We keep getting asked for one ladder that does the job of three, and I'd like us to make it: a multi-purpose folding ladder. It's for tradespeople and householders who work alone and drive a normal estate car. It should lean against a wall, stand by itself as an A, and also hold the climber away from the wall under overhanging eaves. Leaning it needs at least 4.2 m of length, and as an A at least 2 m of height. Folded, with everything still on it, it has to fit in 1.4 x 0.95 x 0.35 m. One person carries it, so please aim for 15 kg or less.

It must carry 150 kg and be sold to EN 131. That also gives you a rung pitch of 250 to 300 mm and at least 280 mm clear width. Assume people lean it as flat as 65 degrees, either end up. I want a base at least 750 mm wide. Changing its shape must need no tools, and a pull of no more than 50 N to free a joint. It'll be rained on, and put away wet.

We're planning 30,000 a year. It'll sell at about 200 euros, so it can't cost us more than 85 to make. We're an ordinary metal goods firm with saws, machining, presses, welding and an assembly hall. Within an hour's drive there are foundries, forges, extruders, plastics moulders, pultruders, spring makers, heat treaters and platers, and any of them will quote at this volume.

---

**What bends this ladder**

The leaning ladder sets the strength. With 150 kg (1,470 N) half way up at 65 degrees, the part of the load square to a 4.65 m ladder is 1,470 x cos 65° = 621 N. That gives 621 x 4.65 / 4 = 722 N m, and own weight brings it to about 760 N m. Two stiles share it, so each stile and each middle joint sees 380 N m. Either end may be up, so the joints must hold that moment both ways.

In the A, take feet that slide freely and a climber near the top. The half-span is 0.74 m, so the top joints carry 1,470 x 0.74 / 2 = 544 N m, or 272 N m each. That is less than in the leaning ladder, so the joints can do without a strap between the legs.

The strength test is harsher. I take it as 2,700 N hung near one stile, to be confirmed against the standard's text. With sag and play I estimate 1,040 N m on the nearer stile and about 1,000 N m on its joint.

**Four sections of four rungs**

Three sections would each be 4.2 / 3 = 1.4 m long before any joint is added, which already fills the car. An A with equal legs also wants an even number. Six sections need two more pairs of heavy joints. So it is four.

The pitch should run on evenly across the joints, which makes a section a whole number of pitches. Three rungs at 300 mm give only 3.6 m plus 0.17 m for the ends. Four at 250 mm give 4.17 m, just short. Four at 280 mm give 4.65 m, with 1,120 mm from pivot to pivot.

Sections can't fold flat about a pivot on the stile's centre line. I put each pivot 3.3 mm outside a narrow face of the stile, the middle pair on one side and the outer pairs on the other. The four sections then stack 0.28 m thick.

For the wide base I could splay the lower stiles, but that means rungs of several lengths and slanted holes. A straight bar across each end keeps all 16 rungs alike. It is an 810 mm tube, 25 x 64 x 1.2 mm, set on edge in a fork in the stile ends.

**Stiles and rungs**

The stiles are extruded, 64 x 25 mm, with 1.5 mm walls. The weakest section is at the hinge rivets. The upper stiles, in the middle of the leaning ladder, have narrow faces 3 mm thick right across, which leaves 4,380 mm³ there: 1,040 N m / 4,380 = 237 MPa. 6061-T6 has a proof stress of 240 MPa; 6063-T6, at about 170, would bend. The lower stiles see less moment, so they have 3 mm only on a 12 mm rib where the rivets bear. That light section (3,460 mm³) would see 300 MPa in the middle, so I pay for a second die.

A rung is a 30 mm square tube with a 1.7 mm wall. At mid-span it sees 1,470 x 334 / 4 = 123 N m. With the ladder at 65 degrees a corner of the square lies 18.6 mm from the middle: 123 N m x 18.6 mm / 23,300 mm⁴ = 98 MPa. It passes through both stiles, and is swelled inside them and flared outside. The square stops it turning, without welds that would soften the alloy.

**A lock that load can't push out**

One person has to free two joints at once. Pins parallel to the pivots would have to be drawn in opposite directions, which needs a linkage. I use a flat bolt that points at the pivot and drops into a notched disc. A bar across the ladder turns a small forked lever in each hinge, and that pushes the bolt out. The disc has notches at 0, 72 and 144 degrees of fold, for leaning, stand-off and A.

At 380 N m the notch pushes on the bolt with about 9.6 kN, at a radius of 40 mm. Flanks tapered at 30 degrees would push it out with 9.6 x tan 30° = 5.5 kN, less friction, against a spring of 18 N. So the flanks are square, and only a short bevel at the tip is tapered, to lead the bolt in and seat it.

The bolt goes 11 mm deep and has 15 mm of stroke, so it clears the rim by 4 mm and the low noses by 2 mm. Beside the straight notch stands a nose 3 mm higher than the drawn bolt, so the hinge can't swing past straight.

The disc is two sheets of 2.66 mm, back to back. The straight notch's shorter flank is 10.3 mm long: 9,600 / (10.3 x 5.32) = 175 MPa. The bolt's ears bear on a window in each outer shell, on the bevel's side over 11 mm: 9,600 / (2 x 11 x 2.28) = 191 MPa.

Forged hinges would carry this too, but each needs its notches and bores machined. At 180,000 hinges a year and 85 euros a ladder, I choose pressed S355 sheet, blanked from coil and zinc plated. All six hinges are alike. The inner shells are welded into one closed shank and then plated. The outer shells close over the finished lock and can't be welded, so their flanges lap and every rivet passes through both.

The bolt is 42CrMo4, fine-blanked, hardened, and ground on both flanks to 6.1 mm. The notch is 6.55 mm wide, to allow for punching, plating and the weld between the disc's halves.

**The bar beside the rung**

The release bar is 10 mm rod with a 111 mm arm. It rests against a rung, inside the stiles' depth, and in the A lies at least 6 mm below the tread's highest edge. The springs rise from 18 to about 51 N, and the bolts act 30.5 mm from the lever's axle. The pull is therefore 2 x 18 x 30.5 / 111 = 10 N, rising to 28 N, plus friction.

**Feet, bought parts and assembly**

The feet are moulded PP with a TPE sole as a second shot. The sole is curved, so it bears square at the A's 18 degrees from plumb and at the flattest lean of 25.

I buy the M6 screws, the labels, the foot rivets and one size of structural blind rivet, 6.4 x 14 mm, for all 48 places in the stiles. If the rivets take the whole 380 N m, each sees 380 / 0.058 / 2 = 3.3 kN, against 11 kN in shear.

Order of assembly:

1. Flare the rungs into their stiles.
2. Weld, drill and plate the discs.
3. Stand the shell rivet in the right outer shell; lay in lever, bolt with spring and seat, and disc.
4. Close with the left shell; set pivot and shell rivet.
5. Key a release bar into two hinges.
6. Plug hinges and sections together and rivet them.
7. Screw on the stabilisers, rivet on the feet and stick on the labels.

**Check against the brief**

- Length of 4.2 m: met, 4.65 m. A of 2 m: met, 2.25 m.
- Folded size: met, 1.25 x 0.84 x 0.28 m.
- Base of 750 mm: met, 843 mm over the soles.
- Pitch: met, 280 mm. Clear width: met, 284 mm between a release bar's legs; the stiles are 309 mm apart. With just 280 mm there, bending tolerance could take it under, so rungs, release bars and the stabilisers' hole spacing have 4 mm to spare.
- Stand-off: the 72 degree notch holds the end section level when the ladder leans at 72 degrees, 1.2 m from pivot to soles. Its strength in that position is not worked out yet. It is not rated as a platform.
- No tools: met. Pull of 50 N: not shown. It is 28 N before friction; the ladder's own weight presses on the bolts, and that friction has to be worked out, then tested.
- 150 kg: not shown until the neck is worked out at this load too. For an even share the sums above give 191 MPa in the hinges' sheet, against 355, and 98 MPa in the rungs, against 240. With sag and play I expect up to 460 N m on a middle joint, to be tested. At 1.5 times the load in the A, I expect small spots at notches, windows and pivot holes to yield and bed in.
- EN 131 strength test: missed so far, as the neck of the inner shells is not worked out (see below). After that, to be tested: I expect local yielding at the hinges' notches and windows, 1% in hand to proof stress in the upper stiles, and bolts about at yield. On an estimated moment that is no pass: the moment and the lasting set must be worked out first, and thicker upper stiles and bolts may have to follow.
- EN 131's other tests, such as sag, rungs and feet: not worked out yet.
- Mass of 15 kg: missed. The pieces add up to about 17.3 kg, of which the aluminium profiles are about 9.6 kg and the hinges most of the rest. The 14.5 kg in my specification was the goal. Nothing cheap takes off 2.3 kg, so I ask the buyer: will 17.3 kg do, plus whatever thicker inner shells, upper stiles and bolts may add, or shall I work out hinges forged in aluminium, whose machining may not fit in the 85 euros?
- Rain: the stiles and hinges drain and the steel is plated; corrosion life to be tested.
- Cost of 85 euros: not costed; that takes quotes, before release. Pressed hinges, one rung, one structural rivet and plain sawn profiles serve it.

Other weak spots:

- Each hinge has about 1.5 degrees of play.
- A climber far to one side loads one stile more, and the neck of an inner shell may then yield first. Its stress at the strength test's 1,000 N m has to be worked out; above 355 MPa the inner shells need thicker sheet, which adds mass. The model that follows has neither thicker inner shells nor lighter hinges, and the neck holds up its release. It also leaves out the labels, and has the colours beside the bolts' windows only as a note.
- In the lapped flanges a rivet's centre lies only 6.5 mm from one edge. Whether it can tear out there is still to be calculated.
- If a joint moves while its bar is held, the bar falls back although the bolts are not home. A label in the shallow panel outside one lower stile of each leg says: "Spread the ladder until it clicks. Climb only when all six bolts are at green." That is not enough to keep a climber off an unlocked joint, so each outer shell is also printed, after plating, beside the bolt's window: green along the 12.5 mm where the bolt's ear lies when home, red along the 15 mm beyond. A bolt left on the disc's rim has its ear 11 mm into the red. It still takes a climber who looks, so the hazard stays open: the lever must be changed so that the bar stands out until both bolts are home.
- It folds best in the order rear, top, front. Otherwise a bar meets a rung or another bar before its bolts are out.
- Leaning, bare stile ends meet the wall. They need caps, which the model lacks.
- The extruder must confirm the 1.2 mm wall under the stiles' shallow panels.

design.py (build123d, millimetres) builds the pieces and their assembly, and ends with product, the parts list, where each made piece names the folder of its shop programs. Its other words: bodies: what moves as one, the first standing still; joins: how the copies of a body hold; joints: a tree, each at 0 in the pose drawn; stops: copies that meet at the end of a range; followers: pushed along until they touch; springs: their two ends; order: each copy with the way it comes from, and how far; show: about six seconds of the product at work; set: formed after fitting; carries: the load of its use; yearly: how many are made in a year; spec: the ratings, loads, sizes and flows of such a product.

FILE: design.py
"""Multi-purpose folding ladder, 4 x 4 rungs, standing as an A-frame."""
from math import asin, atan2, cos, degrees, radians, sin, tan

from build123d import *


# Ladder
PITCH, RUNGS = 280, 4
SECTION = RUNGS * PITCH  # pivot to pivot
WIDTH = 359  # leaves 284 clear between the legs of a release bar, 4 of it for bending tolerance
LEAN = 18
A_FOLD = 180 - 2 * LEAN  # how far the top hinges are folded from straight
RATED = 1470  # 150 kg to EN 131, which also sets the rung pitch (250 to 300) and clear width (280 at least)
RATED_MOMENT = 760  # N m on the middle pair of hinges, leaning at 65 degrees, with that load half way up and the ladder's own weight

# Stiles: two extrusions, alike outside. The lower has a rib inside each narrow face for the rivets to bear in;
# the upper, which is the middle of the leaning ladder, has that thickness right across.
STILE_D, STILE_T, STILE_R = 64, 25, 3
STILE_WALL, FLANGE_WALL, FLANGE_RIB_W = 1.5, 3, 12
UPPER_BORE_R = 1  # clears the lugs of the outer shells
PANEL_W, PANEL_DEPTH = 44, 0.3
STILE_START = 65  # from the pivot
UPPER_L, LOWER_L = SECTION - 2 * STILE_START, 1110
RUNG_AT = [PITCH / 2 + i * PITCH - STILE_START for i in range(RUNGS)]
RIVET_AT, RIVET_D, RIVET_HOLE = (13, 38), 6.4, 6.6
RIVET_L = 14  # a hole-filling rivet keeps its length when it is set
BLIND_HEAD = 0.4  # height of a blind rivet's head, in diameters
UPPER_RIVETS = [*RIVET_AT, *[UPPER_L - x for x in RIVET_AT]]
STILE_Z = (WIDTH - STILE_T) / 2
SCREW_D, SCREW_L, SCREW_HOLE, SCREW_HEAD_H = 6, 16, 6.6, 3.3  # of the stabilisers
STILE_GAP = SCREW_HEAD_H  # pivot to stile: with the A shut, the heads of those screws meet
STILE_X = STILE_GAP + STILE_D / 2

# Rungs
RUNG, RUNG_R, RUNG_PLAY = 30, 4, 0.2  # the play is taken up when the rung is expanded
RUNG_WALL, BORE_R = 1.7, 4.5  # the bore leaves full corners, against fatigue
GROOVES, GROOVE_PITCH, GROOVE_W, GROOVE_DEPTH = 5, 4, 2.4, 0.5
FLARE_W, FLARE_T, FLARE_R = 1.5, 1.2, 1
SWELL = 0.6  # the rung is expanded inside the stile

# Stabilisers and feet
BEAM_L, BEAM_H, BEAM_T, BEAM_R = 810, 64, 25, 4
BEAM_WALL = 1.2
BEAM_AT = LOWER_L - BEAM_H / 2
FORK_PLAY = 0.2
SPACER_D, SPACER_HOLE, TAP_DRILL, TAP_L = 10, 10.2, 5, 18  # takes a screw in each end and keeps them from crushing the stile
SPACER_L = STILE_D - 2 * FLANGE_WALL - FORK_PLAY
FOOT_L, FOOT_RAKE, FOOT_R = 66, 5, 7  # length at the top; slope of the closed end
FOOT_TOP, FOOT_HEEL, FOOT_SAG = 38, -49, 6  # from the middle of the stabiliser
FOOT_TOP_W, FOOT_HEEL_W = 33, 42
FOOT_WALL, FOOT_DRAFT, SOCKET_L, GRIP_L = 2.5, 0.6, 58, 18
RIB_T, RIB_GRIP, RIB_PITCH, RIB_SPREAD = 1, 0.04, 22, 12  # the ribs only centre the foot, a rivet holds it
LEAD_IN, LEAD_ANGLE = 1, 20  # at the mouth of the foot
EASE = (SOCKET_L - GRIP_L) * tan(radians(FOOT_DRAFT)) - RIB_GRIP  # play at the mouth
STRAP_L, STRAP_RIVET_AT = 21, 12  # from the mouth; the strap is riveted under the stabiliser
STRAP_RIVET_D, STRAP_HOLE, STRAP_Z = 4.8, 5, -35.2  # the rivet springs the strap up, so that the foot can't rattle
FOOT_AT = BEAM_L / 2 - SOCKET_L
SOLE_T, SOLE_R = 6, 4
TREADS, TREAD_D = 6, 2

# Hinge, about its pivot: x across the stile, y down the stile of the outer shells, z along the pivot
SHEET, DISC_SHEET = 2.28, 2.66  # of outer and inner shells
BEND_R, DISC_BEND_R, FORM_R = 2, 2.2, 4  # inside their flanges, and at dish, boss and ramp
EDGE_R, DISC_EDGE_R = BEND_R + SHEET, DISC_BEND_R + DISC_SHEET
SHANK_PLAY, SHANK_END = 0.2, 124  # the shank goes in as far as the first rung
HALF = STILE_T / 2 - STILE_WALL - SHANK_PLAY
FRONT = STILE_GAP + FLANGE_WALL + SHANK_PLAY
BACK = STILE_GAP + STILE_D - FLANGE_WALL - SHANK_PLAY
SEAM = 0.1  # half the gap between the flanges of left and right shells
JOG_AT, LAP_AT, JOG_R, LAP_PLAY = 54, 63, 10, 0.2  # one flange of each outer shell steps in, to lie behind the other shell's
LUG_H, LUG_ANGLE = 10.3, 65  # their flanges go on past the seam as lugs, so that every rivet passes through both shells
LUG_L, LUG_AT = 47, STILE_START + sum(RIVET_AT) / 2  # a lug's length at the seam, and its middle
LUG_R, LUG_ROOT_R, LUG_FOOT = 1.2, 3, 2.5  # its corners, its roots, and the room that a root takes
LAP_HOLE = 6.8  # lets a rivet through two lugs that lie 0.4 apart; it swells to fill them
LIGHT_D, LIGHT_AT = 36, 98  # hole that lightens the shank
STOP_PLAY, STOP_R = 1.1, 5  # locked straight, the end stop stays open until an overload
RUN_OUT = 11  # how far the pressed form goes on past the trimmed edge
HEAD_R, HEAD_SLANT, SHOULDER_R, THROAT_R = 38, 33, 35, 30
STOP_Y, MOUTH_Y = 12, 49  # where the back and front flanges of the outer shells begin
HUB_R, HUB_FOOT_R, DISH_DEPTH = 11, 17, 3.1
LIP_Z = HALF - DISH_DEPTH - SHEET
DISC_R = 43
RAMP_AT, RAMP_RUN, RAMP_TURN = 32.5, 20, -45  # the slope from disc to shank
NECK_Y, NECK_ARC, HORN, SHOULDER_Y = -49, 22, (57, 2), -33  # where the flanges of the inner shells run out
PIVOT_D, TAIL_D, PIVOT_PLAY, PLAY, END_PLAY = 12, 10, 0.1, 0.2, 0.4
BOSS_H = LIP_Z - DISC_SHEET - END_PLAY  # the disc runs on its bosses between the dishes
PIVOT_HEAD_D, PIVOT_HEAD_H, PIVOT_HEAD_R, SET_HEAD_D = 17, 3, 2, 15
TIE_AT, TIE_D, TIE_HOLE = (55, 47), 5, 5.2  # rivet through the outer shells
TIE_BODY_D = 8  # its shoulders hold the shells apart, so that lock and lever keep their end play

# Lock, measured from the pivot along the bolt. Bolt and notch bear on square flanks; a bevel at the tip leads the bolt in and seats it.
BOLT_ANGLE = 61  # the stem of the drawn bolt passes the tail of the nearest stile rivet
BOLT_T, BOLT_NOSE, EAR_L, EAR_SPAN, STROKE = 6.1, 32, 12.5, 24, 15
BOLT_PLATE = 6.35  # both flanks are ground from this after hardening
BEVEL, BEVEL_END, TAKE_UP = 30, BOLT_NOSE + 1.5, 1.5  # degrees; where the square flank begins; room in the window to go deeper
BOLT_TIP = BOLT_T / 2 - (BEVEL_END - BOLT_NOSE) * tan(radians(BEVEL))  # from the line of the bolt to the edge of the bevel
ROOT_R = 2.5  # at the foot of notch and window
NOTCH_PLAY, WINDOW_PLAY = 0.45, 0.2  # room for punching and zinc, and in the notch for the disc's halves to lie 0.2 apart
NOTCH_SIDE = -(BOLT_T + NOTCH_PLAY) / 2  # the flank with the nose
NOTCH_FOLDS = (0, 90 - LEAN, A_FOLD)  # straight, stand-off and A
RELIEF = 2.5  # the far end of the window flares, so that its round corners clear the bolt
NOSE_H, NOSE_LAND, NOSE_ARC = 2, 2.5, 20  # on opening, the nose beside each notch stops the bolt over it
NOSE_R, NOSE_LEAD = DISC_R + NOSE_H, 0.5  # its flank leans back by the play of the hinge, to lead the bolt in
TALL_NOSE_R = BOLT_NOSE + STROKE + 3  # even the drawn bolt can't get over the nose of the straight notch
TALL_NOSE_LAND, TALL_NOSE_ARC = 6, 50  # that notch carries the leaning ladder, so its nose is backed as far as the end stop
TOOTH_ARC = NOTCH_FOLDS[1] - 6  # on its other side the rim is as high as the next nose, and runs into it
INSIDE_W = 2 * (HALF - SHEET - END_PLAY)  # of bolt, seat and lever, between the outer shells
SPRING_WIRE, SPRING_D, SPRING_L, SPRING_FREE, SPRING_COILS = 1.3, 14.5, 29, 37, 5.5
GUIDE_END, STEM_W = TALL_NOSE_R + 1, 8
SEAT_AT, SEAT_T, SEAT_W, TAB_W, STEM_PLAY = GUIDE_END + SPRING_L, 2.28, 16, 6, 0.8
STEM_END = SEAT_AT + 5  # leaves room to put in the stile rivet with its mandrel

# Release
AXLE = (48.5, 29)
BAR_D, BAR_BEND, BAR_CHAMFER = 10, 10, 1.2
BAR_ARM = PITCH / 2 - AXLE[1]  # the cross rod lies beside the middle of the rung, below the tread whichever end is up
BAR_TIP, BAR_LEG = STILE_Z + HALF, STILE_Z - 20  # from the middle of the ladder
LEVER_T, LEVER_BEND, LEVER_HUB, LEVER_WEB, WEB_END = 2.28, 2, 8.5, 13.2, 3
JOURNAL_D, JOURNAL_H = 13, 1.35  # half-sheared out of each arm; the lever turns on them in the outer shells
BAR_FLATS, FLAT_START, KEY_PLAY = 6, STILE_Z - HALF + END_PLAY, 0.25  # two at each end; their lash lets each bolt find its own depth
TO_RUNG = Vector(STILE_X + RUNG / 2 - RUNG_R, (PITCH - RUNG) / 2 + RUNG_R) - Vector(AXLE)
BAR_TILT = degrees(atan2(TO_RUNG.X, TO_RUNG.Y) + asin((RUNG_R + BAR_D / 2) / TO_RUNG.length))  # at rest it lies on the rung
FINGER_W, FINGER_TIP, FINGER_ROOT = 8, 4, -15  # from the corner of the bolt that it lifts


def on_bolt(along, across=0):
    """A point of the hinge, given along and across the line of the bolt."""
    return Vector(along, across).rotate(Axis.Z, BOLT_ANGLE)


# Corner of the bolt where the finger lifts it, measured from the axle of the lever. The finger starts square to the bolt.
TOUCH = on_bolt(BOLT_NOSE, BOLT_TIP) - Vector(AXLE)
REACH = (on_bolt(BOLT_NOSE + STROKE, BOLT_TIP) - Vector(AXLE)).rotate(Axis.Z, -BOLT_ANGLE)
RELEASE = degrees(atan2(REACH.X, REACH.Y) - asin(TOUCH.dot(on_bolt(1)) / REACH.length))


def corner(sketch, point):
    return sketch.vertices().sort_by_distance(point)[0]


def rounded(outline):
    """A face from corners with their radii."""
    with BuildSketch() as face:
        Polygon(*[p[:2] for p in outline], align=None)
        for x, y, r in outline:
            if r:
                fillet(corner(face, (x, y)), r)
    return face.sketch


def stile_section(reinforced):
    with BuildSketch() as section:
        RectangleRounded(STILE_D, STILE_T, STILE_R)
        with PolarLocations(STILE_T / 2 - PANEL_DEPTH / 2, 2, start_angle=90):
            Trapezoid(PANEL_W + 4 * PANEL_DEPTH, PANEL_DEPTH, degrees(atan2(1, 2)), rotation=90, mode=Mode.SUBTRACT)
        if reinforced:
            RectangleRounded(STILE_D - 2 * FLANGE_WALL, STILE_T - 2 * STILE_WALL, UPPER_BORE_R, mode=Mode.SUBTRACT)
        else:
            RectangleRounded(STILE_D - 2 * STILE_WALL, STILE_T - 2 * STILE_WALL, STILE_R - STILE_WALL, mode=Mode.SUBTRACT)
            with PolarLocations((STILE_D - STILE_WALL - FLANGE_WALL) / 2, 2):
                Trapezoid(FLANGE_RIB_W, FLANGE_WALL - STILE_WALL, 45, rotation=90)
    return section.sketch


def stile(length, rivets, reinforced=False):
    with BuildPart() as part:
        with BuildSketch(Plane.YZ):
            add(stile_section(reinforced))
        extrude(amount=length)
        with BuildSketch():
            with Locations([(x, 0) for x in RUNG_AT]):
                RectangleRounded(RUNG + 2 * RUNG_PLAY, RUNG + 2 * RUNG_PLAY, RUNG_R + RUNG_PLAY)
        extrude(amount=STILE_T, both=True, mode=Mode.SUBTRACT)
        with Locations(Plane.XZ), Locations([(x, 0) for x in rivets]):
            Hole(RIVET_HOLE / 2)
    return part.part


def make_upper_stile():
    return stile(UPPER_L, UPPER_RIVETS, reinforced=True)


def make_lower_stile():
    with BuildPart() as part:
        add(stile(LOWER_L, RIVET_AT))
        with BuildSketch():  # fork for the stabiliser
            with Locations((LOWER_L, 0)):
                RectangleRounded(2 * BEAM_H, BEAM_T + 2 * FORK_PLAY, BEAM_R + FORK_PLAY)
        extrude(amount=STILE_T, both=True, mode=Mode.SUBTRACT)
        with Locations(Plane.XZ), Locations((BEAM_AT, 0)):
            Hole(SCREW_HOLE / 2)
    return part.part


def rung_section():
    with BuildSketch() as section:
        RectangleRounded(RUNG, RUNG, RUNG_R)
        with PolarLocations((RUNG - GROOVE_DEPTH) / 2, 4), GridLocations(0, GROOVE_PITCH, 1, GROOVES):
            Trapezoid(GROOVE_W, GROOVE_DEPTH, 45, rotation=90, mode=Mode.SUBTRACT)
        RectangleRounded(RUNG - 2 * RUNG_WALL, RUNG - 2 * RUNG_WALL, BORE_R, mode=Mode.SUBTRACT)
    return section.sketch


def make_rung():
    face, bore = WIDTH / 2 - PANEL_DEPTH, RUNG - 2 * RUNG_WALL
    with BuildPart() as part:
        with BuildSketch():
            add(rung_section())
        extrude(amount=face, both=True)
        for side in (Plane.XY, -Plane.XY):
            with BuildSketch(side.offset(face)):  # flare
                RectangleRounded(RUNG + 2 * FLARE_W, RUNG + 2 * FLARE_W, RUNG_R + FLARE_W)
                RectangleRounded(bore, bore, BORE_R, mode=Mode.SUBTRACT)
            extrude(amount=FLARE_T)
            fillet(part.faces().sort_by(Axis(side.origin, side.z_dir))[-1].edges(), FLARE_R)
            with BuildSketch(side.offset(STILE_Z)):  # tight in the holes of the stile
                RectangleRounded(RUNG + 2 * RUNG_PLAY, RUNG + 2 * RUNG_PLAY, RUNG_R + RUNG_PLAY)
            extrude(amount=face - STILE_Z, both=True)
            with BuildSketch(side.offset(STILE_Z)):  # swelling between its walls
                RectangleRounded(RUNG + 2 * SWELL, RUNG + 2 * SWELL, RUNG_R + SWELL)
            extrude(amount=STILE_T / 2 - STILE_WALL, both=True)
            with BuildSketch(side.offset(STILE_Z)):
                RectangleRounded(bore, bore, BORE_R)
            extrude(amount=STILE_T / 2, both=True, mode=Mode.SUBTRACT)
            with BuildSketch(side.offset(STILE_Z)):
                RectangleRounded(bore + 3 * SWELL, bore + 3 * SWELL, BORE_R + 1.5 * SWELL)
            extrude(amount=STILE_T / 2 - STILE_WALL - RUNG_WALL, both=True, mode=Mode.SUBTRACT)
    return part.part


def make_stabiliser():
    with BuildPart() as part:
        with BuildSketch(Plane.YZ):
            RectangleRounded(BEAM_T, BEAM_H, BEAM_R)
            offset(amount=-BEAM_WALL, mode=Mode.SUBTRACT)
        extrude(amount=BEAM_L / 2, both=True)
        with Locations(Plane.XZ), GridLocations(2 * STILE_Z, 0, 2, 1):
            Hole(SPACER_HOLE / 2)
        with Locations((0, 0, -BEAM_H / 2)), GridLocations(2 * (FOOT_AT - STRAP_RIVET_AT), 0, 2, 1):
            Hole(STRAP_HOLE / 2, 2 * BEAM_WALL)
    return part.part


def make_spacer():
    with BuildPart() as part:
        Cylinder(SPACER_D / 2, SPACER_L)
        Hole(TAP_DRILL / 2)
        with Locations((0, 0, SPACER_L / 2), (0, 0, -SPACER_L / 2)):
            Hole(SCREW_D / 2, TAP_L)
    return part.part


def foot_section():
    top, heel = FOOT_TOP_W / 2, FOOT_HEEL_W / 2
    with BuildSketch() as section:
        with BuildLine():
            Polyline((-heel, FOOT_HEEL), (-top, FOOT_TOP), (top, FOOT_TOP), (heel, FOOT_HEEL))
            ThreePointArc((heel, FOOT_HEEL), (0, FOOT_HEEL - FOOT_SAG), (-heel, FOOT_HEEL))
        make_face()
        fillet(section.vertices().group_by(Axis.Y)[-1], FOOT_R)
    return section.sketch


def foot_end(inset):
    return Plane((FOOT_L - inset, 0, FOOT_TOP), z_dir=(1, 0, tan(radians(FOOT_RAKE))))


def foot_prism(section, inset=0):
    """A section drawn from the foot's mouth, with draft, up to its raked end."""
    with BuildPart() as part:
        with BuildSketch(Plane.YZ):
            add(section)
        extrude(amount=FOOT_L + 10, taper=FOOT_DRAFT)
        split(bisect_by=foot_end(inset), keep=Keep.BOTTOM)
    return part.part


def foot_skin():
    with BuildPart() as part:
        add(foot_prism(foot_section()))
        end = part.faces().sort_by(Axis.X)[-1]
        fillet(end.edges().sort_by(Axis.Z)[1:], FOOT_WALL)
    return part.part


def make_foot():
    with BuildSketch() as cells:  # between the ribs that seat the stabiliser
        add(foot_section())
        offset(amount=-FOOT_WALL)
        with Locations([(0, z) for z in (STRAP_Z + FOOT_WALL / 2, -RIB_PITCH, 0, RIB_PITCH)]):
            Rectangle(FOOT_HEEL_W, RIB_T, mode=Mode.SUBTRACT)
        with Locations((0, STRAP_Z + FOOT_WALL / 2)):
            strap = Rectangle(RIB_SPREAD + RIB_T, FOOT_WALL, mode=Mode.SUBTRACT)
        with GridLocations(RIB_SPREAD, 0, 2, 1):
            Rectangle(RIB_T, 2 * BEAM_H, mode=Mode.SUBTRACT)
        fillet([v for cell in cells.faces() for v in cell.vertices() if v.Y < RIB_PITCH + RIB_T or abs(v.X) < RIB_SPREAD / 2 + RIB_T], RIB_T)
    with BuildPart() as part:
        add(foot_skin())
        add(foot_prism(cells.sketch, FOOT_WALL), mode=Mode.SUBTRACT)
        with BuildSketch(Plane.YZ):
            RectangleRounded(BEAM_T - 2 * RIB_GRIP, BEAM_H - 2 * RIB_GRIP, BEAM_R)
        extrude(amount=SOCKET_L, mode=Mode.SUBTRACT)
        with BuildSketch(Plane.YZ):
            RectangleRounded(BEAM_T + 2 * EASE, BEAM_H + 2 * EASE, BEAM_R + EASE)
        extrude(amount=SOCKET_L, taper=FOOT_DRAFT, mode=Mode.SUBTRACT)  # draft up to the seat
        with BuildSketch(Plane.YZ), Locations((0, LEAD_IN / 2)):
            RectangleRounded(BEAM_T + 2 * LEAD_IN, BEAM_H + LEAD_IN, BEAM_R + LEAD_IN)
        extrude(amount=4 * LEAD_IN, taper=LEAD_ANGLE, mode=Mode.SUBTRACT)
        extrude(Plane.YZ * strap, amount=-STRAP_L, taper=FOOT_DRAFT)
        with Locations((-STRAP_RIVET_AT, 0, STRAP_Z)):
            Hole(STRAP_HOLE / 2, 2 * FOOT_WALL)
    return part.part


def make_sole():
    heel, low = FOOT_HEEL_W / 2, FOOT_HEEL - SOLE_T
    with BuildSketch() as section:
        with BuildLine():
            Polyline((-heel, low), (-heel, FOOT_HEEL + 1), (heel, FOOT_HEEL + 1), (heel, low))
            tread = ThreePointArc((heel, low), (0, low - FOOT_SAG), (-heel, low))
        make_face()
        fillet(section.vertices().group_by(Axis.Y)[0], SOLE_R)
        with Locations([tread @ ((i + 1) / (TREADS + 1)) for i in range(TREADS)]):
            Circle(TREAD_D / 2, mode=Mode.SUBTRACT)
    with BuildPart() as part:
        add(foot_prism(section.sketch))
        split(bisect_by=Plane.XY.offset(FOOT_HEEL), keep=Keep.BOTTOM)
        add(foot_prism(foot_section()), mode=Mode.SUBTRACT)
    return part.part


def shank_faces(hand):
    """Front and back of an outer shell's shank: the left one (hand 1) is set in at the back, the right one (-1) in front."""
    step = SHEET + LAP_PLAY
    return (FRONT, BACK - step) if hand > 0 else (FRONT + step, BACK)


def outer_form(inset, hand):
    """What lies under one skin of an outer shell: inset 0 is its outside, SHEET its inside."""
    slant, end = radians(HEAD_SLANT), SHANK_END + RUN_OUT
    front, back = shank_faces(hand)
    tangent = (HEAD_R * cos(slant), -HEAD_R * sin(slant))
    shoulder = (BACK, (BACK * cos(slant) - HEAD_R) / sin(slant))
    throat = (front, (HEAD_R**2 - front**2) ** 0.5)
    jog = [(BACK, JOG_AT), (back, LAP_AT)] if hand > 0 else []  # in front the throat leads to the lap
    with BuildPart() as part:
        with BuildSketch(Plane.XY.offset(-RUN_OUT)) as plan:
            with BuildLine():
                Polyline(tangent, shoulder, *jog, (back, end), (front, end), throat)
                ThreePointArc(throat, (-HEAD_R, 0), tangent)
            make_face()
            fillet(corner(plan, shoulder), SHOULDER_R)
            fillet(corner(plan, throat), THROAT_R)
            for at in jog:
                fillet(corner(plan, at), JOG_R)
            fillet(plan.vertices().group_by(Axis.Y)[-1], EDGE_R + 1)
            offset(amount=-inset)
        extrude(amount=RUN_OUT + HALF - inset)
        fillet(part.faces().sort_by(Axis.Z)[-1].edges(), EDGE_R - inset)
        grow = inset * tan(atan2(DISH_DEPTH, HUB_FOOT_R - HUB_R) / 2)
        with Locations((0, 0, HALF - inset - DISH_DEPTH / 2)):  # dish round the pivot
            Cone(HUB_R + grow, HUB_FOOT_R + grow, DISH_DEPTH, mode=Mode.SUBTRACT)
        floor, rim = part.edges(Select.LAST).filter_by(GeomType.CIRCLE).sort_by(Axis.Z)
        fillet(floor, FORM_R + inset)
        fillet(rim, FORM_R + SHEET - inset)
    return part.part


def window():
    """The bolt's slot in an outer shell. It keeps the tip on its line over the whole stroke."""
    side, start, end = BOLT_T / 2 + WINDOW_PLAY / 2, BOLT_NOSE - TAKE_UP - ROOT_R, BOLT_NOSE + EAR_L + STROKE
    corners = [(start, side, ROOT_R), (start, -side, ROOT_R), (end - 2 * RELIEF, -side, 3),
               (end, -side - RELIEF, 1.5), (end, side + RELIEF, 1.5), (end - 2 * RELIEF, side, 3)]
    return [(*tuple(on_bolt(along, across))[:2], r) for along, across, r in corners]

def tab_slot():
    side, near, far = (TAB_W + PLAY) / 2, SEAT_AT - PLAY, SEAT_AT + SEAT_T
    return [on_bolt(*p) for p in ((near, side), (near, -side), (far, -side), (far, side))]


def outer_holes(pivot_d):
    return [((0, 0), pivot_d + PIVOT_PLAY), (AXLE, JOURNAL_D + PLAY), (TIE_AT, TIE_HOLE), ((STILE_X, LIGHT_AT), LIGHT_D)]


def flanges(hand):
    """The flanges of an outer shell: x of each, and the height of its lug. The one that is set in reaches to the other shell's bend."""
    front, back = shank_faces(hand)
    return zip((front + SHEET / 2, back - SHEET / 2), (LUG_H, SEAM + HALF - EDGE_R)[::hand])

def lug(high):
    """Corners of a lug, y and z with their radii. It starts inside its flange."""
    root, run = LUG_L / 2, high / tan(radians(LUG_ANGLE))
    half = [(root + LUG_FOOT, HALF / 2, 0), (root + LUG_FOOT, SEAM, 0), (root, SEAM, LUG_ROOT_R), (root - run, SEAM - high, LUG_R)]
    return [(LUG_AT - y, z, r) for y, z, r in half] + [(LUG_AT + y, z, r) for y, z, r in half[::-1]]


def outer_shell(pivot_d, hand):
    with BuildPart() as part:
        add(outer_form(0, hand))
        add(outer_form(SHEET, hand), mode=Mode.SUBTRACT)
        split(bisect_by=Plane.XY.offset(SEAM))
        split(bisect_by=Plane.XZ.offset(-SHANK_END))
        with BuildSketch():  # round the head only a lip is left, for the disc to pass
            Polygon((-BACK, -BACK), (BACK, -BACK), (BACK, STOP_Y), (HEAD_R, STOP_Y), (HEAD_R, MOUTH_Y), (-BACK, MOUTH_Y), align=None)
        extrude(amount=LIP_Z, mode=Mode.SUBTRACT)
        with BuildSketch():
            add(rounded(window()))
            Polygon(*tab_slot(), align=None)
            for at, d in outer_holes(pivot_d):
                with Locations(at):
                    Circle(d / 2)
        extrude(amount=HALF, mode=Mode.SUBTRACT)
        for x, high in flanges(hand):
            with BuildSketch(Plane.YZ.offset(x)):
                add(rounded(lug(high)))
            extrude(amount=SHEET / 2, both=True)
        with Locations(Plane.YZ), Locations([(STILE_START + y, 0) for y in RIVET_AT]):
            Hole(LAP_HOLE / 2)
    return part.part


def make_outer_shell_left():
    return outer_shell(PIVOT_D, 1)


def make_outer_shell_right():
    return mirror(outer_shell(TAIL_D, -1), Plane.XY)


def inner_form(inset):
    """What lies under one skin of an inner shell: inset 0 is its outside, DISC_SHEET its inside."""
    rise, far, end = HALF - DISC_SHEET, BACK + RUN_OUT, -SHANK_END - RUN_OUT
    shift = inset * tan(atan2(rise, RAMP_RUN) / 2)
    foot, top = (RAMP_AT + shift, DISC_SHEET - inset), (RAMP_AT + RAMP_RUN + shift, HALF - inset)
    neck, shoulder = (FRONT, NECK_Y), (BACK, SHOULDER_Y)
    with BuildPart() as part:
        with BuildSketch(Plane.XZ.rotated((0, 0, RAMP_TURN))) as step:
            Polygon((2 * end, -RUN_OUT), (-2 * end, -RUN_OUT), (-2 * end, top[1]), top, foot, (2 * end, foot[1]), align=None)
            fillet(corner(step, foot), FORM_R + inset)
            fillet(corner(step, top), FORM_R + DISC_SHEET - inset)
        extrude(amount=end, both=True)
        with BuildSketch(Plane.XY.offset(-RUN_OUT)) as plan:
            Polygon((FRONT, end), (BACK, end), shoulder, HORN, (far, HORN[1]), (far, far), (-far, far), (-far, NECK_Y), neck, align=None)
            fillet(plan.vertices().sort_by_distance(shoulder)[1:], DISC_EDGE_R + 1)
            fillet(corner(plan, shoulder), SHOULDER_R)
            offset(amount=-inset)
        extrude(amount=2 * RUN_OUT + HALF, mode=Mode.INTERSECT)
        walls = part.faces().filter_by(lambda f: abs(f.normal_at().Z) < 0.01)
        fillet(walls.edges().filter_by(lambda e: e.center().Z > -0.1 and abs(e.tangent_at().Z) < 0.99), DISC_EDGE_R - inset)
        shrink = inset * tan(atan2(BOSS_H, HUB_FOOT_R - HUB_R) / 2)
        with Locations((0, 0, DISC_SHEET - inset + BOSS_H / 2)):  # boss round the pivot
            Cone(HUB_FOOT_R - shrink, HUB_R - shrink, BOSS_H)
        rim, crown = part.edges(Select.LAST).filter_by(GeomType.CIRCLE).sort_by(Axis.Z)
        fillet(rim, FORM_R + inset)
        fillet(crown, FORM_R + DISC_SHEET - inset)
    return part.part


def notch():
    """Corners of a notch, along and across the bolt: two square flanks, and a slope at the root for the bevel to seat on."""
    slope, out = tan(radians(BEVEL)), TALL_NOSE_R + 1
    seat = BEVEL_END + NOTCH_PLAY / 2 / slope
    return [(seat, -NOTCH_SIDE, ROOT_R), (seat + 2 * NOTCH_SIDE / slope, NOTCH_SIDE, ROOT_R), (out, NOTCH_SIDE, 0), (out, -NOTCH_SIDE, 0)]


def inner_outline():
    """The disc, with a notch and a nose for each working position, and the shank."""
    with BuildSketch() as outline:
        Circle(NOSE_R)  # the high tooth beside the straight notch
        Polygon((0, 0), *[on_bolt(2 * NOSE_R).rotate(Axis.Z, turn) for turn in (0, TOOTH_ARC)], align=None, mode=Mode.INTERSECT)
        Circle(DISC_R)
        stop = STOP_Y - STOP_PLAY  # just past straight, this shoulder meets the back flanges of the outer shells
        Polygon((0, -SHANK_END), (BACK + 1, -SHANK_END), (BACK + 1, SHOULDER_Y), (HORN[0] - 2, stop), (0, stop),
                Vector(0, -DISC_R).rotate(Axis.Z, -NECK_ARC), (0, NECK_Y + 1), align=None)
        for fold in NOTCH_FOLDS:
            tip, land, arc = (NOSE_R, NOSE_LAND, NOSE_ARC) if fold else (TALL_NOSE_R, TALL_NOSE_LAND, TALL_NOSE_ARC)
            foot = Vector(DISC_R, 0).rotate(Axis.Z, -arc)
            nose = rounded([(0, 0, 0), (foot.X, foot.Y, 0), (tip, NOTCH_SIDE - land, 2),
                            (tip, NOTCH_SIDE - NOSE_LEAD, 0), (tip - 2 * NOSE_H, NOTCH_SIDE + NOSE_LEAD, 0)])
            with Locations(Rot(0, 0, BOLT_ANGLE + fold)):
                add(nose)
                add(rounded(notch()), mode=Mode.SUBTRACT)
        fillet(corner(outline, (DISC_R, stop)), STOP_R)
    return outline.sketch


def inner_holes():
    return [((0, 0), PIVOT_D + PLAY), ((STILE_X, -LIGHT_AT), LIGHT_D)]


def inner_shell():
    with BuildPart() as part:
        add(inner_form(0))
        add(inner_form(DISC_SHEET), mode=Mode.SUBTRACT)
        with BuildSketch():
            add(inner_outline())
            for at, d in inner_holes():
                with Locations(at):
                    Circle(d / 2, mode=Mode.SUBTRACT)
        extrude(amount=2 * HALF, mode=Mode.INTERSECT)
        with BuildSketch(), Locations(Rot(0, 0, RAMP_TURN) * Pos(RAMP_AT + 1, 0), Pos(0, NECK_Y + DISC_EDGE_R + 1) * Rot(0, 0, -90)):
            Rectangle(SHANK_END, 2 * SHANK_END, align=(Align.MIN, Align.CENTER))
        extrude(amount=SEAM, mode=Mode.SUBTRACT)  # the discs touch, the flanges leave a seam
        with Locations(Plane.YZ), Locations([(-STILE_START - y, 0) for y in RIVET_AT]):
            Hole(RIVET_HOLE / 2)  # drilled once the two shanks are welded into one tube
    return part.part


def make_inner_shell_left():
    return inner_shell()


def make_inner_shell_right():
    return mirror(inner_shell(), Plane.XY)


def make_pivot():
    seat = HALF - DISH_DEPTH
    with BuildPart() as part:
        with BuildSketch(Plane.XZ) as half:
            Polygon((0, -seat - PIVOT_HEAD_H), (SET_HEAD_D / 2, -seat - PIVOT_HEAD_H), (SET_HEAD_D / 2, -seat), (TAIL_D / 2, -seat),
                    (TAIL_D / 2, SHEET - seat), (PIVOT_D / 2, SHEET - seat), (PIVOT_D / 2, seat), (PIVOT_HEAD_D / 2, seat),
                    (PIVOT_HEAD_D / 2, seat + PIVOT_HEAD_H), (0, seat + PIVOT_HEAD_H), align=None)
            fillet([corner(half, (BACK, z)) for z in (BACK, -BACK)], PIVOT_HEAD_R)
        revolve(axis=Axis.Z)
    return part.part


def bolt_outline():
    """Ears that run in the windows, a guide between the shells, and the stem for the spring."""
    half = [(BOLT_NOSE, EAR_SPAN / 2, 1.5), (BOLT_NOSE + EAR_L, EAR_SPAN / 2, 1.5), (BOLT_NOSE + EAR_L, INSIDE_W / 2, 0.5),
            (GUIDE_END, INSIDE_W / 2, 1), (GUIDE_END, STEM_W / 2, 0.8), (STEM_END, STEM_W / 2, 1.5)]
    return [(x, -y, r) for x, y, r in half] + half[::-1]


def make_locking_bolt():
    with BuildPart() as part:
        extrude(rounded(bolt_outline()), amount=BOLT_T / 2, both=True)
        split(bisect_by=Plane(Pos(BEVEL_END, 0, BOLT_T / 2) * Rot(0, -BEVEL, 0)), keep=Keep.BOTTOM)
    return part.part


def seat_outline():
    half = [(TAB_W / 2, HALF, 0.5), (TAB_W / 2, INSIDE_W / 2, 0.2), (SEAT_W / 2, INSIDE_W / 2, 1)]
    half += [(x, -y, r) for x, y, r in half[::-1]]
    return half[::-1] + [(-x, y, r) for x, y, r in half]


def make_spring_seat():
    with BuildPart() as part:
        with BuildSketch():
            add(rounded(seat_outline()))
            RectangleRounded(BOLT_T + STEM_PLAY, STEM_W + STEM_PLAY, STEM_PLAY, mode=Mode.SUBTRACT)
        extrude(amount=SEAT_T)
    return part.part


def make_bolt_spring():
    with BuildPart() as part:
        with BuildSketch():
            Circle(SPRING_D / 2)
            Circle(SPRING_D / 2 - SPRING_WIRE, mode=Mode.SUBTRACT)
        extrude(amount=SPRING_L)
    return part.part


def lever_outline():
    """One arm of the fork about its axle, from the web round the hub and the finger back to the web."""
    finger = [(-FINGER_W, FINGER_ROOT - 4, 8), (-FINGER_W, FINGER_TIP, 3), (0, FINGER_TIP, 1), (0, FINGER_ROOT, 3)]
    finger = [(*tuple(TOUCH + on_bolt(along, across))[:2], r) for along, across, r in finger]
    return [(WEB_END, LEVER_WEB, 0), (WEB_END, LEVER_HUB, 1), (LEVER_HUB, LEVER_HUB, 4), (LEVER_HUB, -LEVER_HUB, LEVER_HUB), *finger,
            (-LEVER_HUB, 3, 2), (-LEVER_HUB, LEVER_WEB, 0)]


def key_hole():
    with BuildSketch() as hole:
        Circle((BAR_D + KEY_PLAY) / 2)
        Rectangle(BAR_FLATS + KEY_PLAY, 2 * BAR_D, rotation=-BAR_TILT, mode=Mode.INTERSECT)
    return hole.sketch


def make_release_lever():
    with BuildPart() as part:
        with BuildSketch(Plane.YZ):
            with Locations((LEVER_WEB - BACK / 2, 0)):
                RectangleRounded(BACK, INSIDE_W, LEVER_BEND + LEVER_T)
                offset(amount=-LEVER_T, mode=Mode.SUBTRACT)
        extrude(amount=BACK, both=True)
        with BuildSketch():
            add(rounded(lever_outline()))
        extrude(amount=HALF, both=True, mode=Mode.INTERSECT)
        Cylinder(JOURNAL_D / 2, INSIDE_W + 2 * JOURNAL_H)
        Cylinder(JOURNAL_D / 2, INSIDE_W + 2 * JOURNAL_H - 2 * LEVER_T, mode=Mode.SUBTRACT)
        extrude(key_hole(), amount=HALF, both=True, mode=Mode.SUBTRACT)
    return part.part


def make_release_bar():
    with BuildPart() as part:
        with BuildLine():
            FilletPolyline((-BAR_TIP, 0), (-BAR_LEG, 0), (-BAR_LEG, BAR_ARM), (BAR_LEG, BAR_ARM), (BAR_LEG, 0), (BAR_TIP, 0), radius=BAR_BEND)
        with BuildSketch(Plane.YZ.offset(-BAR_TIP)):
            Circle(BAR_D / 2)
        sweep()
        chamfer(part.faces().filter_by(GeomType.PLANE).edges(), BAR_CHAMFER)
        with Locations(Plane.XZ), GridLocations(2 * FLAT_START + STILE_T, BAR_FLATS + BAR_D, 2, 2):
            Box(STILE_T, BAR_D, BAR_D, mode=Mode.SUBTRACT)  # flats that drive the levers
    return part.part


def make_shell_rivet():
    """A spacer rivet as set: a shoulder inside each outer shell, a round head outside."""
    rim, high, grip = 0.875 * TIE_D, 0.6 * TIE_D, 2 * HALF
    with BuildPart() as part:
        with BuildSketch(Plane.XZ):
            with BuildLine():
                Polyline((rim, 0), (TIE_D / 2, 0), (TIE_D / 2, -SHEET), (TIE_BODY_D / 2, -SHEET),
                         (TIE_BODY_D / 2, SHEET - grip), (TIE_D / 2, SHEET - grip), (TIE_D / 2, -grip), (rim, -grip))
                TangentArc((0, -grip - high), (rim, -grip), tangent=(1, 0))
                Line((0, -grip - high), (0, high))
                TangentArc((0, high), (rim, 0), tangent=(1, 0))
            make_face()
        revolve(axis=Axis.Z)
    return part.part


def blind_rivet(d, length, hole, grip):
    """A blind rivet as set: its body has swelled to fill the hole, and has a bulb behind the grip."""
    high, bulb = BLIND_HEAD * d, -grip - 0.4 * d
    with BuildPart() as part:
        with BuildSketch(Plane.XZ):
            with BuildLine():
                Polyline((d / 4, high), (d / 4, 0), (0, 0), (0, -length), (d / 2, -length), (d / 2, bulb), (0.7 * d, bulb), (0.7 * d, -grip),
                         (hole / 2, -grip), (hole / 2, 0), (d, 0))
                TangentArc((d / 4, high), (d, 0), tangent=(1, 0))
            make_face()
        revolve(axis=Axis.Z)
    return part.part


def make_stile_rivet():
    near, lap = FLANGE_WALL + SHANK_PLAY, 2 * SHEET + LAP_PLAY
    with BuildPart() as part:
        add(blind_rivet(RIVET_D, RIVET_L, RIVET_HOLE, near + lap))
        with Locations((0, 0, -near - lap / 2)):
            Cylinder(LAP_HOLE / 2, lap)
    return part.part


def make_disc_rivet():  # the same rivet, set in the single wall of the inner shells
    return blind_rivet(RIVET_D, RIVET_L, RIVET_HOLE, FLANGE_WALL + SHANK_PLAY + DISC_SHEET)


def make_foot_rivet():
    grip = BEAM_WALL - BEAM_H / 2 - STRAP_Z
    return blind_rivet(STRAP_RIVET_D, grip + STRAP_RIVET_D, STRAP_HOLE, grip)


def make_stabiliser_screw():  # ISO 7380 M6
    with BuildPart() as part:
        with BuildSketch(Plane.XZ):
            with BuildLine():
                Polyline((2.4, SCREW_HEAD_H), (0, SCREW_HEAD_H), (0, -SCREW_L), (SCREW_D / 2, -SCREW_L), (SCREW_D / 2, 0), (5.25, 0), (5.25, 0.5))
                RadiusArc((5.25, 0.5), (2.4, SCREW_HEAD_H), -6)
            make_face()
        revolve(axis=Axis.Z)
        with BuildSketch(Plane.XY.offset(SCREW_HEAD_H)):
            RegularPolygon(2, 6, major_radius=False)
        extrude(amount=-2.1, mode=Mode.SUBTRACT)
    return part.part


# Places. A side has its origin on the top pivots, x outward and y down the stiles.
FOOT_Y = SECTION + STILE_START + BEAM_AT
SOLE_ARC = (FOOT_HEEL_W**2 / 4 + FOOT_SAG**2) / (2 * FOOT_SAG)
APEX_Z = (FOOT_Y - FOOT_HEEL + SOLE_T + FOOT_SAG - SOLE_ARC) * cos(radians(LEAN)) - STILE_X * sin(radians(LEAN)) + SOLE_ARC
SIDES = [Rot(0, 0, turn) * Pos(0, 0, APEX_Z) * Rot(-LEAN, 0, 0) * Location(Plane((0, 0, 0), (0, -1, 0), (1, 0, 0))) for turn in (0, 180)]
KNEE = Pos(2 * STILE_X, SECTION) * Rot(0, 180, 0)
PAIRS = {"front": (SIDES[0] * KNEE, 0), "top": (SIDES[0], A_FOLD), "rear": (SIDES[1] * KNEE, 0)}
ENDS = (-STILE_Z, STILE_Z)
OUTERS = [pair * Pos(0, 0, z) for pair, _ in PAIRS.values() for z in ENDS]
INNERS = [pair * Pos(0, 0, z) * Rot(0, 0, -fold) for pair, fold in PAIRS.values() for z in ENDS]
LOCKS = [hinge * Rot(0, 0, BOLT_ANGLE) for hinge in OUTERS]
BEAMS = [side * Location(Plane((STILE_X, FOOT_Y, 0), (0, 0, 1), (0, -1, 0))) for side in SIDES]
FEET = [beam * Rot(0, 0, turn) * Pos(FOOT_AT, 0) for beam in BEAMS for turn in (0, 180)]
SPACERS = [side * Pos(STILE_X, FOOT_Y, z) * Rot(0, 90, 0) for side in SIDES for z in ENDS]
FACES = [Rot(turn, 0, 0) * Pos(0, 0, STILE_D / 2) for turn in (0, 180)]  # the two narrow faces of a stile
SCREWS = [spacer * face for face in FACES for spacer in SPACERS]
RIVETS = {piece: [member * Pos(STILE_X, k * (STILE_START + y)) * Rot(0, 90, 0) * face for member in members for face in FACES for y in RIVET_AT]
          for piece, members, k in (("Stile rivet", OUTERS, 1), ("Disc rivet", INNERS, -1))}


def copies(piece, places):
    return [place * piece for place in places]


def stiles(start):
    return [side * Pos(STILE_X, start, z) * Rot(0, 0, 90) for side in SIDES for z in ENDS]


if __name__ == "__main__":
    assembly = Compound(children=[
        *copies(make_lower_stile(), stiles(SECTION + STILE_START)),  # Lower stile
        *copies(make_upper_stile(), stiles(STILE_START)),  # Upper stile
        *copies(make_rung(), [side * Pos(STILE_X, (i + 0.5) * PITCH) for side in SIDES for i in range(2 * RUNGS)]),  # Rung
        *copies(make_stabiliser(), BEAMS),  # Stabiliser
        *copies(make_spacer(), SPACERS),  # Spacer
        *copies(make_foot(), FEET),  # Foot
        *copies(make_sole(), FEET),  # Sole
        *copies(make_outer_shell_left(), OUTERS),  # Outer shell left
        *copies(make_outer_shell_right(), OUTERS),  # Outer shell right
        *copies(make_inner_shell_left(), INNERS),  # Inner shell left
        *copies(make_inner_shell_right(), INNERS),  # Inner shell right
        *copies(make_pivot(), OUTERS),  # Pivot
        *copies(make_locking_bolt(), [lock * Rot(-90, 0, 0) for lock in LOCKS]),  # Locking bolt
        *copies(make_bolt_spring(), [lock * Pos(GUIDE_END, 0) * Rot(0, 90, 0) for lock in LOCKS]),  # Bolt spring
        *copies(make_spring_seat(), [lock * Pos(SEAT_AT, 0) * Rot(0, 90, 90) for lock in LOCKS]),  # Spring seat
        *copies(make_release_lever(), [hinge * Pos(AXLE) for hinge in OUTERS]),  # Release lever
        *copies(make_release_bar(), [pair * Pos(AXLE) * Rot(0, 0, -BAR_TILT) * Rot(0, 90, 0) for pair, _ in PAIRS.values()]),  # Release bar
        *copies(make_shell_rivet(), [hinge * Pos(*TIE_AT, HALF) for hinge in OUTERS]),  # Shell rivet
        *copies(make_stile_rivet(), RIVETS["Stile rivet"]),  # Stile rivet
        *copies(make_disc_rivet(), RIVETS["Disc rivet"]),  # Disc rivet
        *copies(make_foot_rivet(), [foot * Pos(-STRAP_RIVET_AT, 0, STRAP_Z) * Rot(180, 0, 0) for foot in FEET]),  # Foot rivet
        *copies(make_stabiliser_screw(), SCREWS),  # Stabiliser screw, thread lock
    ])


def made(name, material, finish):
    return {name: {"folder": name.lower().replace(" ", "_"), "material": material, "finish": finish}}


def point(place, *at):
    return list((place * Pos(*at)).position)


def way(place, *along):
    return list((place * Pos(*along)).position - place.position)


def named(piece, numbers):
    return [f"{piece}-{n}" for n in numbers]


# The four sections from the front foot to the rear foot: their stiles and their rungs, from the top down
SECTIONS = {"front lower": (named("Lower stile", (1, 2)), named("Rung", range(5, 9))),
            "front upper": (named("Upper stile", (1, 2)), named("Rung", range(1, 5))),
            "rear upper": (named("Upper stile", (3, 4)), named("Rung", range(9, 13))),
            "rear lower": (named("Lower stile", (3, 4)), named("Rung", range(13, 17)))}
# Each pair of hinges: its two hinges, the section of its outer shells, the section of its inner shells
LINKS = {"front": ((1, 2), "front lower", "front upper"), "top": ((3, 4), "front upper", "rear upper"), "rear": ((5, 6), "rear lower", "rear upper")}
bodies = {name: rails + rungs for name, (rails, rungs) in SECTIONS.items()}
joins = [[rung, rail, "stake"] for rails, rungs in SECTIONS.values() for rung in rungs for rail in rails]
joints, stops, followers, springs, order = [], [], [], [], []

for name, (rails, rungs) in SECTIONS.items():  # rungs are flared into their stiles
    order.append({"group": name, "steps": [{"put": rails}, {"put": rungs, "from": [1, 0, 0], "travel": WIDTH + 10}]})

# Folded, the sections meet at their far ends: a knee on a rivet head, the A on the screw heads of its stabilisers.
KNEE_SHUT = 180 + degrees((2 * STILE_GAP - BLIND_HEAD * RIVET_D) / (SECTION - STILE_START - RIVET_AT[0]))
SHUT = {"front": (KNEE_SHUT, ["Lower stile-1", "Stile rivet-9"]), "top": (180, named("Stabiliser screw, thread lock", (5, 8))),
        "rear": (KNEE_SHUT, ["Lower stile-3", "Disc rivet-13"])}

# Pulling a bar turns two levers, which lift two bolts out of their notches. Nothing but the hand keeps them out:
# let go, they drop back in, or ride on the rim to the next notch. Folded in the order rear, top, front, each bar has room to swing.
for bar, (pair, (hinges, outer, inner)) in enumerate(LINKS.items(), 1):
    (place, fold), (shut, meet) = PAIRS[pair], SHUT[pair]
    release, up, down = f"{pair} release", way(place, 0, 0, 1), way(place, 0, 0, -1)
    on, moves, axis = (inner, outer, up) if pair == "rear" else (outer, inner, down)
    catch = [f"Locking bolt-{hinges[0]}", f"Inner shell left-{hinges[0]}"]
    bodies[f"{pair} bar"] = [f"Release bar-{bar}", *named("Release lever", hinges)]
    joints += [{"name": f"{pair} hinge", "type": "hinge", "on": on, "moves": moves, "at": point(place, 0, 0, 0), "axis": axis,
                "range": [-fold, shut - fold], "after": {release: RELEASE, **{f"bolt {n}": STROKE for n in hinges}}, "lifted": True, "holds_by": catch},
               {"name": release, "type": "hinge", "on": outer, "moves": f"{pair} bar", "at": point(place, *AXLE), "axis": down,
                "range": [0, RELEASE], "holds_by": "hand"}]
    stops += [{"joint": f"{pair} hinge", "at": -fold, "between": catch}, {"joint": f"{pair} hinge", "at": shut - fold, "between": meet},
              {"joint": release, "at": 0, "between": [f"Release bar-{bar}", SECTIONS[outer][1][0]]}]
    for n in hinges:
        lock, bolt = LOCKS[n - 1], f"bolt {n}"
        bodies[outer] += [f"{piece}-{n}" for piece in ("Outer shell left", "Outer shell right", "Pivot", "Spring seat", "Bolt spring", "Shell rivet")]
        bodies[outer] += named("Stile rivet", range(4 * n - 3, 4 * n + 1))
        bodies[inner] += [f"Inner shell left-{n}", f"Inner shell right-{n}", *named("Disc rivet", range(4 * n - 3, 4 * n + 1))]
        bodies[bolt] = [f"Locking bolt-{n}"]
        # Five spot welds in the disc, and a flush laser seam right through each flange from the disc to the shank's end, before drilling and plating
        joins += [[f"Inner shell left-{n}", f"Inner shell right-{n}", "weld"], [f"Pivot-{n}", f"Outer shell right-{n}", "stake"]]
        joins += [[f"Shell rivet-{n}", f"Outer shell {hand}-{n}", "stake"] for hand in ("right", "left")]  # both ends are riveted orbitally
        joints.append({"name": bolt, "type": "slide", "on": outer, "moves": bolt, "at": point(lock, BOLT_NOSE, 0), "axis": way(lock, 1, 0), "range": [0, STROKE]})
        stops += [{"joint": bolt, "at": at, "between": [f"Locking bolt-{n}", f"{shell} shell left-{n}"]} for at, shell in ((0, "Inner"), (STROKE, "Outer"))]
        followers.append({"joint": bolt, "between": [f"Locking bolt-{n}", f"Release lever-{n}", f"Inner shell left-{n}"], "toward": -1})
        springs.append({"copy": f"Bolt spring-{n}", "from": [outer, point(lock, SEAT_AT, 0)], "to": [bolt, point(lock, GUIDE_END, 0)]})
        order += [{"group": f"lock {n}", "steps": [{"put": [f"Locking bolt-{n}"]},
                                                  *[{"put": [f"{piece}-{n}"], "from": way(lock, 1, 0), "travel": 30} for piece in ("Bolt spring", "Spring seat")]]},
                  {"group": f"disc {n}", "steps": [{"put": [f"Inner shell right-{n}"]}, {"put": [f"Inner shell left-{n}"], "from": up, "travel": 20}]},
                  {"group": f"hinge {n}", "steps": [{"put": [f"Outer shell right-{n}"]},
                                                   *[{"put": [f"{piece}-{n}"], "from": up, "travel": 30} for piece in ("Shell rivet", "Release lever")],
                                                   {"put": [f"@lock {n}"], "from": up, "travel": 30},
                                                   {"put": [f"@disc {n}"], "from": way(lock, -1, 0), "travel": 100},
                                                   *[{"put": [f"{piece}-{n}"], "from": up, "travel": 30} for piece in ("Outer shell left", "Pivot")]]}]
    order.append({"group": f"{pair} pair", "steps": [{"put": [f"Release bar-{bar}"]},
                                                     *[{"put": [f"@hinge {n}"], "from": side, "travel": 40} for n, side in zip(hinges, (down, up))]]})

# The sections and the pairs of hinges are plugged together from the front foot onward, and riveted.
order.append({"put": ["@front lower"]})
for pair, side, k, section in (("front", 0, -1, "front upper"), ("top", 0, -1, "rear upper"), ("rear", 1, 1, "rear lower")):
    hinges, outer, inner = LINKS[pair]
    order += [{"put": [f"@{pair} pair"], "from": way(SIDES[side], 0, k), "travel": 100},
              {"put": [f"@{section}"], "from": way(SIDES[1], 0, 1) if "rear" in section else way(SIDES[0], 0, -1), "travel": 100}]
    order += [{"put": named(piece, (first, first + 1, first + 4, first + 5)), "from": way(places[first - 1], 0, 0, 1), "travel": 20}
              for piece, places in RIVETS.items() for first in (4 * hinges[0] - 3, 4 * hinges[0] - 1)]

for n, (side, section) in enumerate(zip(SIDES, ("front lower", "rear lower")), 1):
    both = (2 * n - 1, 2 * n)
    screws = {1: named("Stabiliser screw, thread lock", both), -1: named("Stabiliser screw, thread lock", [len(SPACERS) + i for i in both])}
    bodies[section] += [f"Stabiliser-{n}", *screws[1], *screws[-1]]
    bodies[section] += [copy for piece in ("Spacer", "Foot", "Sole", "Foot rivet") for copy in named(piece, both)]
    order += [{"group": f"stabiliser {n}", "steps": [{"put": [f"Stabiliser-{n}"]}, {"put": named("Spacer", both), "from": way(side, 1, 0), "travel": 60}]},
              {"put": [f"@stabiliser {n}"], "from": way(side, 0, 1), "travel": 80}]
    order += [{"put": pair, "from": way(side, k, 0), "travel": 30} for k, pair in screws.items()]
    for f in both:
        joins.append([f"Sole-{f}", f"Foot-{f}", "overmould"])
        order += [{"group": f"foot {f}", "steps": [{"put": [f"Foot-{f}"]}, {"put": [f"Sole-{f}"], "from": way(side, 0, 1), "travel": 20}]},
                  {"put": [f"@foot {f}"], "from": way(FEET[f - 1], 1, 0), "travel": 90},
                  {"put": [f"Foot rivet-{f}"], "from": way(side, 0, 1), "travel": 40}]

ALU, STRONG_ALU = "aluminium 6063-T6", "aluminium 6061-T6"
STEEL, ZINC = "structural steel S355", "zinc steel"  # the sheet is S355MC, for cold forming
product = {
    "name": "Multi-purpose folding ladder, 4 x 4 rungs",
    "yearly": 30000,
    "pieces": {
        **made("Lower stile", STRONG_ALU, "aluminium"), **made("Upper stile", STRONG_ALU, "aluminium"), **made("Stabiliser", ALU, "aluminium"),
        "Rung": {"folder": "rung", "material": STRONG_ALU, "finish": "aluminium", "set": True},
        **made("Spacer", ALU, "aluminium"), **made("Foot", "PP", "#0c48a0 plastic"), **made("Sole", "TPE", "black rubber"),
        **made("Outer shell left", STEEL, ZINC), **made("Outer shell right", STEEL, ZINC),  # printed green and red beside the window after plating
        **made("Inner shell left", STEEL, ZINC), **made("Inner shell right", STEEL, ZINC),
        "Pivot": {"folder": "pivot", "material": "cold-heading steel C10C", "finish": ZINC, "set": True},
        **made("Locking bolt", "alloy steel 42CrMo4", "yellow zinc steel"), **made("Bolt spring", "spring steel", ZINC),
        **made("Spring seat", "steel DC01", ZINC), **made("Release lever", STEEL, ZINC), **made("Release bar", "bolt steel 23MnB4", ZINC),
        "Shell rivet": {"folder": "shell_rivet", "material": "cold-heading steel C10C", "finish": ZINC, "set": True},
        **{piece: {"bought": f"structural blind rivet {RIVET_D} x {RIVET_L}, steel, hole-filling, 11 kN in shear", "material": "steel", "finish": ZINC, "set": True}
           for piece in RIVETS},
        "Foot rivet": {"bought": f"blind rivet ISO 15977 {STRAP_RIVET_D} x 10", "material": "aluminium", "finish": "aluminium", "set": True},
        "Stabiliser screw, thread lock": {"bought": f"ISO7380 M{SCREW_D}x{SCREW_L}", "finish": ZINC},
    },
    "bodies": bodies, "joins": joins, "joints": joints, "stops": stops, "followers": followers, "springs": springs, "order": order,
    "carries": [{"on": ["Rung-3"], "newtons": RATED}],
    "show": [{"move": {"top release": RELEASE}, "seconds": 0.4},
             {"move": {"top hinge": -A_FOLD}, "seconds": 1.8},
             {"move": {"top release": 0}, "seconds": 0.4},
             {"move": {f"{pair} release": RELEASE for pair in PAIRS}, "seconds": 0.4},
             {"move": {f"{pair} hinge": 160 - fold for pair, (_, fold) in PAIRS.items()}, "seconds": 2.2},
             {"move": {f"{pair} release": 0 for pair in PAIRS}, "seconds": 0.3},
             {"move": {f"{pair} hinge": 180 - fold for pair, (_, fold) in PAIRS.items()}, "seconds": 0.6}],
    "spec": {"size": [None, None, 2250], "grams": 14500, "use": "outdoor",
             "loads": [{"joint": "top hinge", "newton_metres": RATED_MOMENT}, {"joint": "top release", "newtons": 250}],
             "work": [{"drive": "top release", "by": "hand", "out": "bolt 3", "travel": STROKE}]},
}
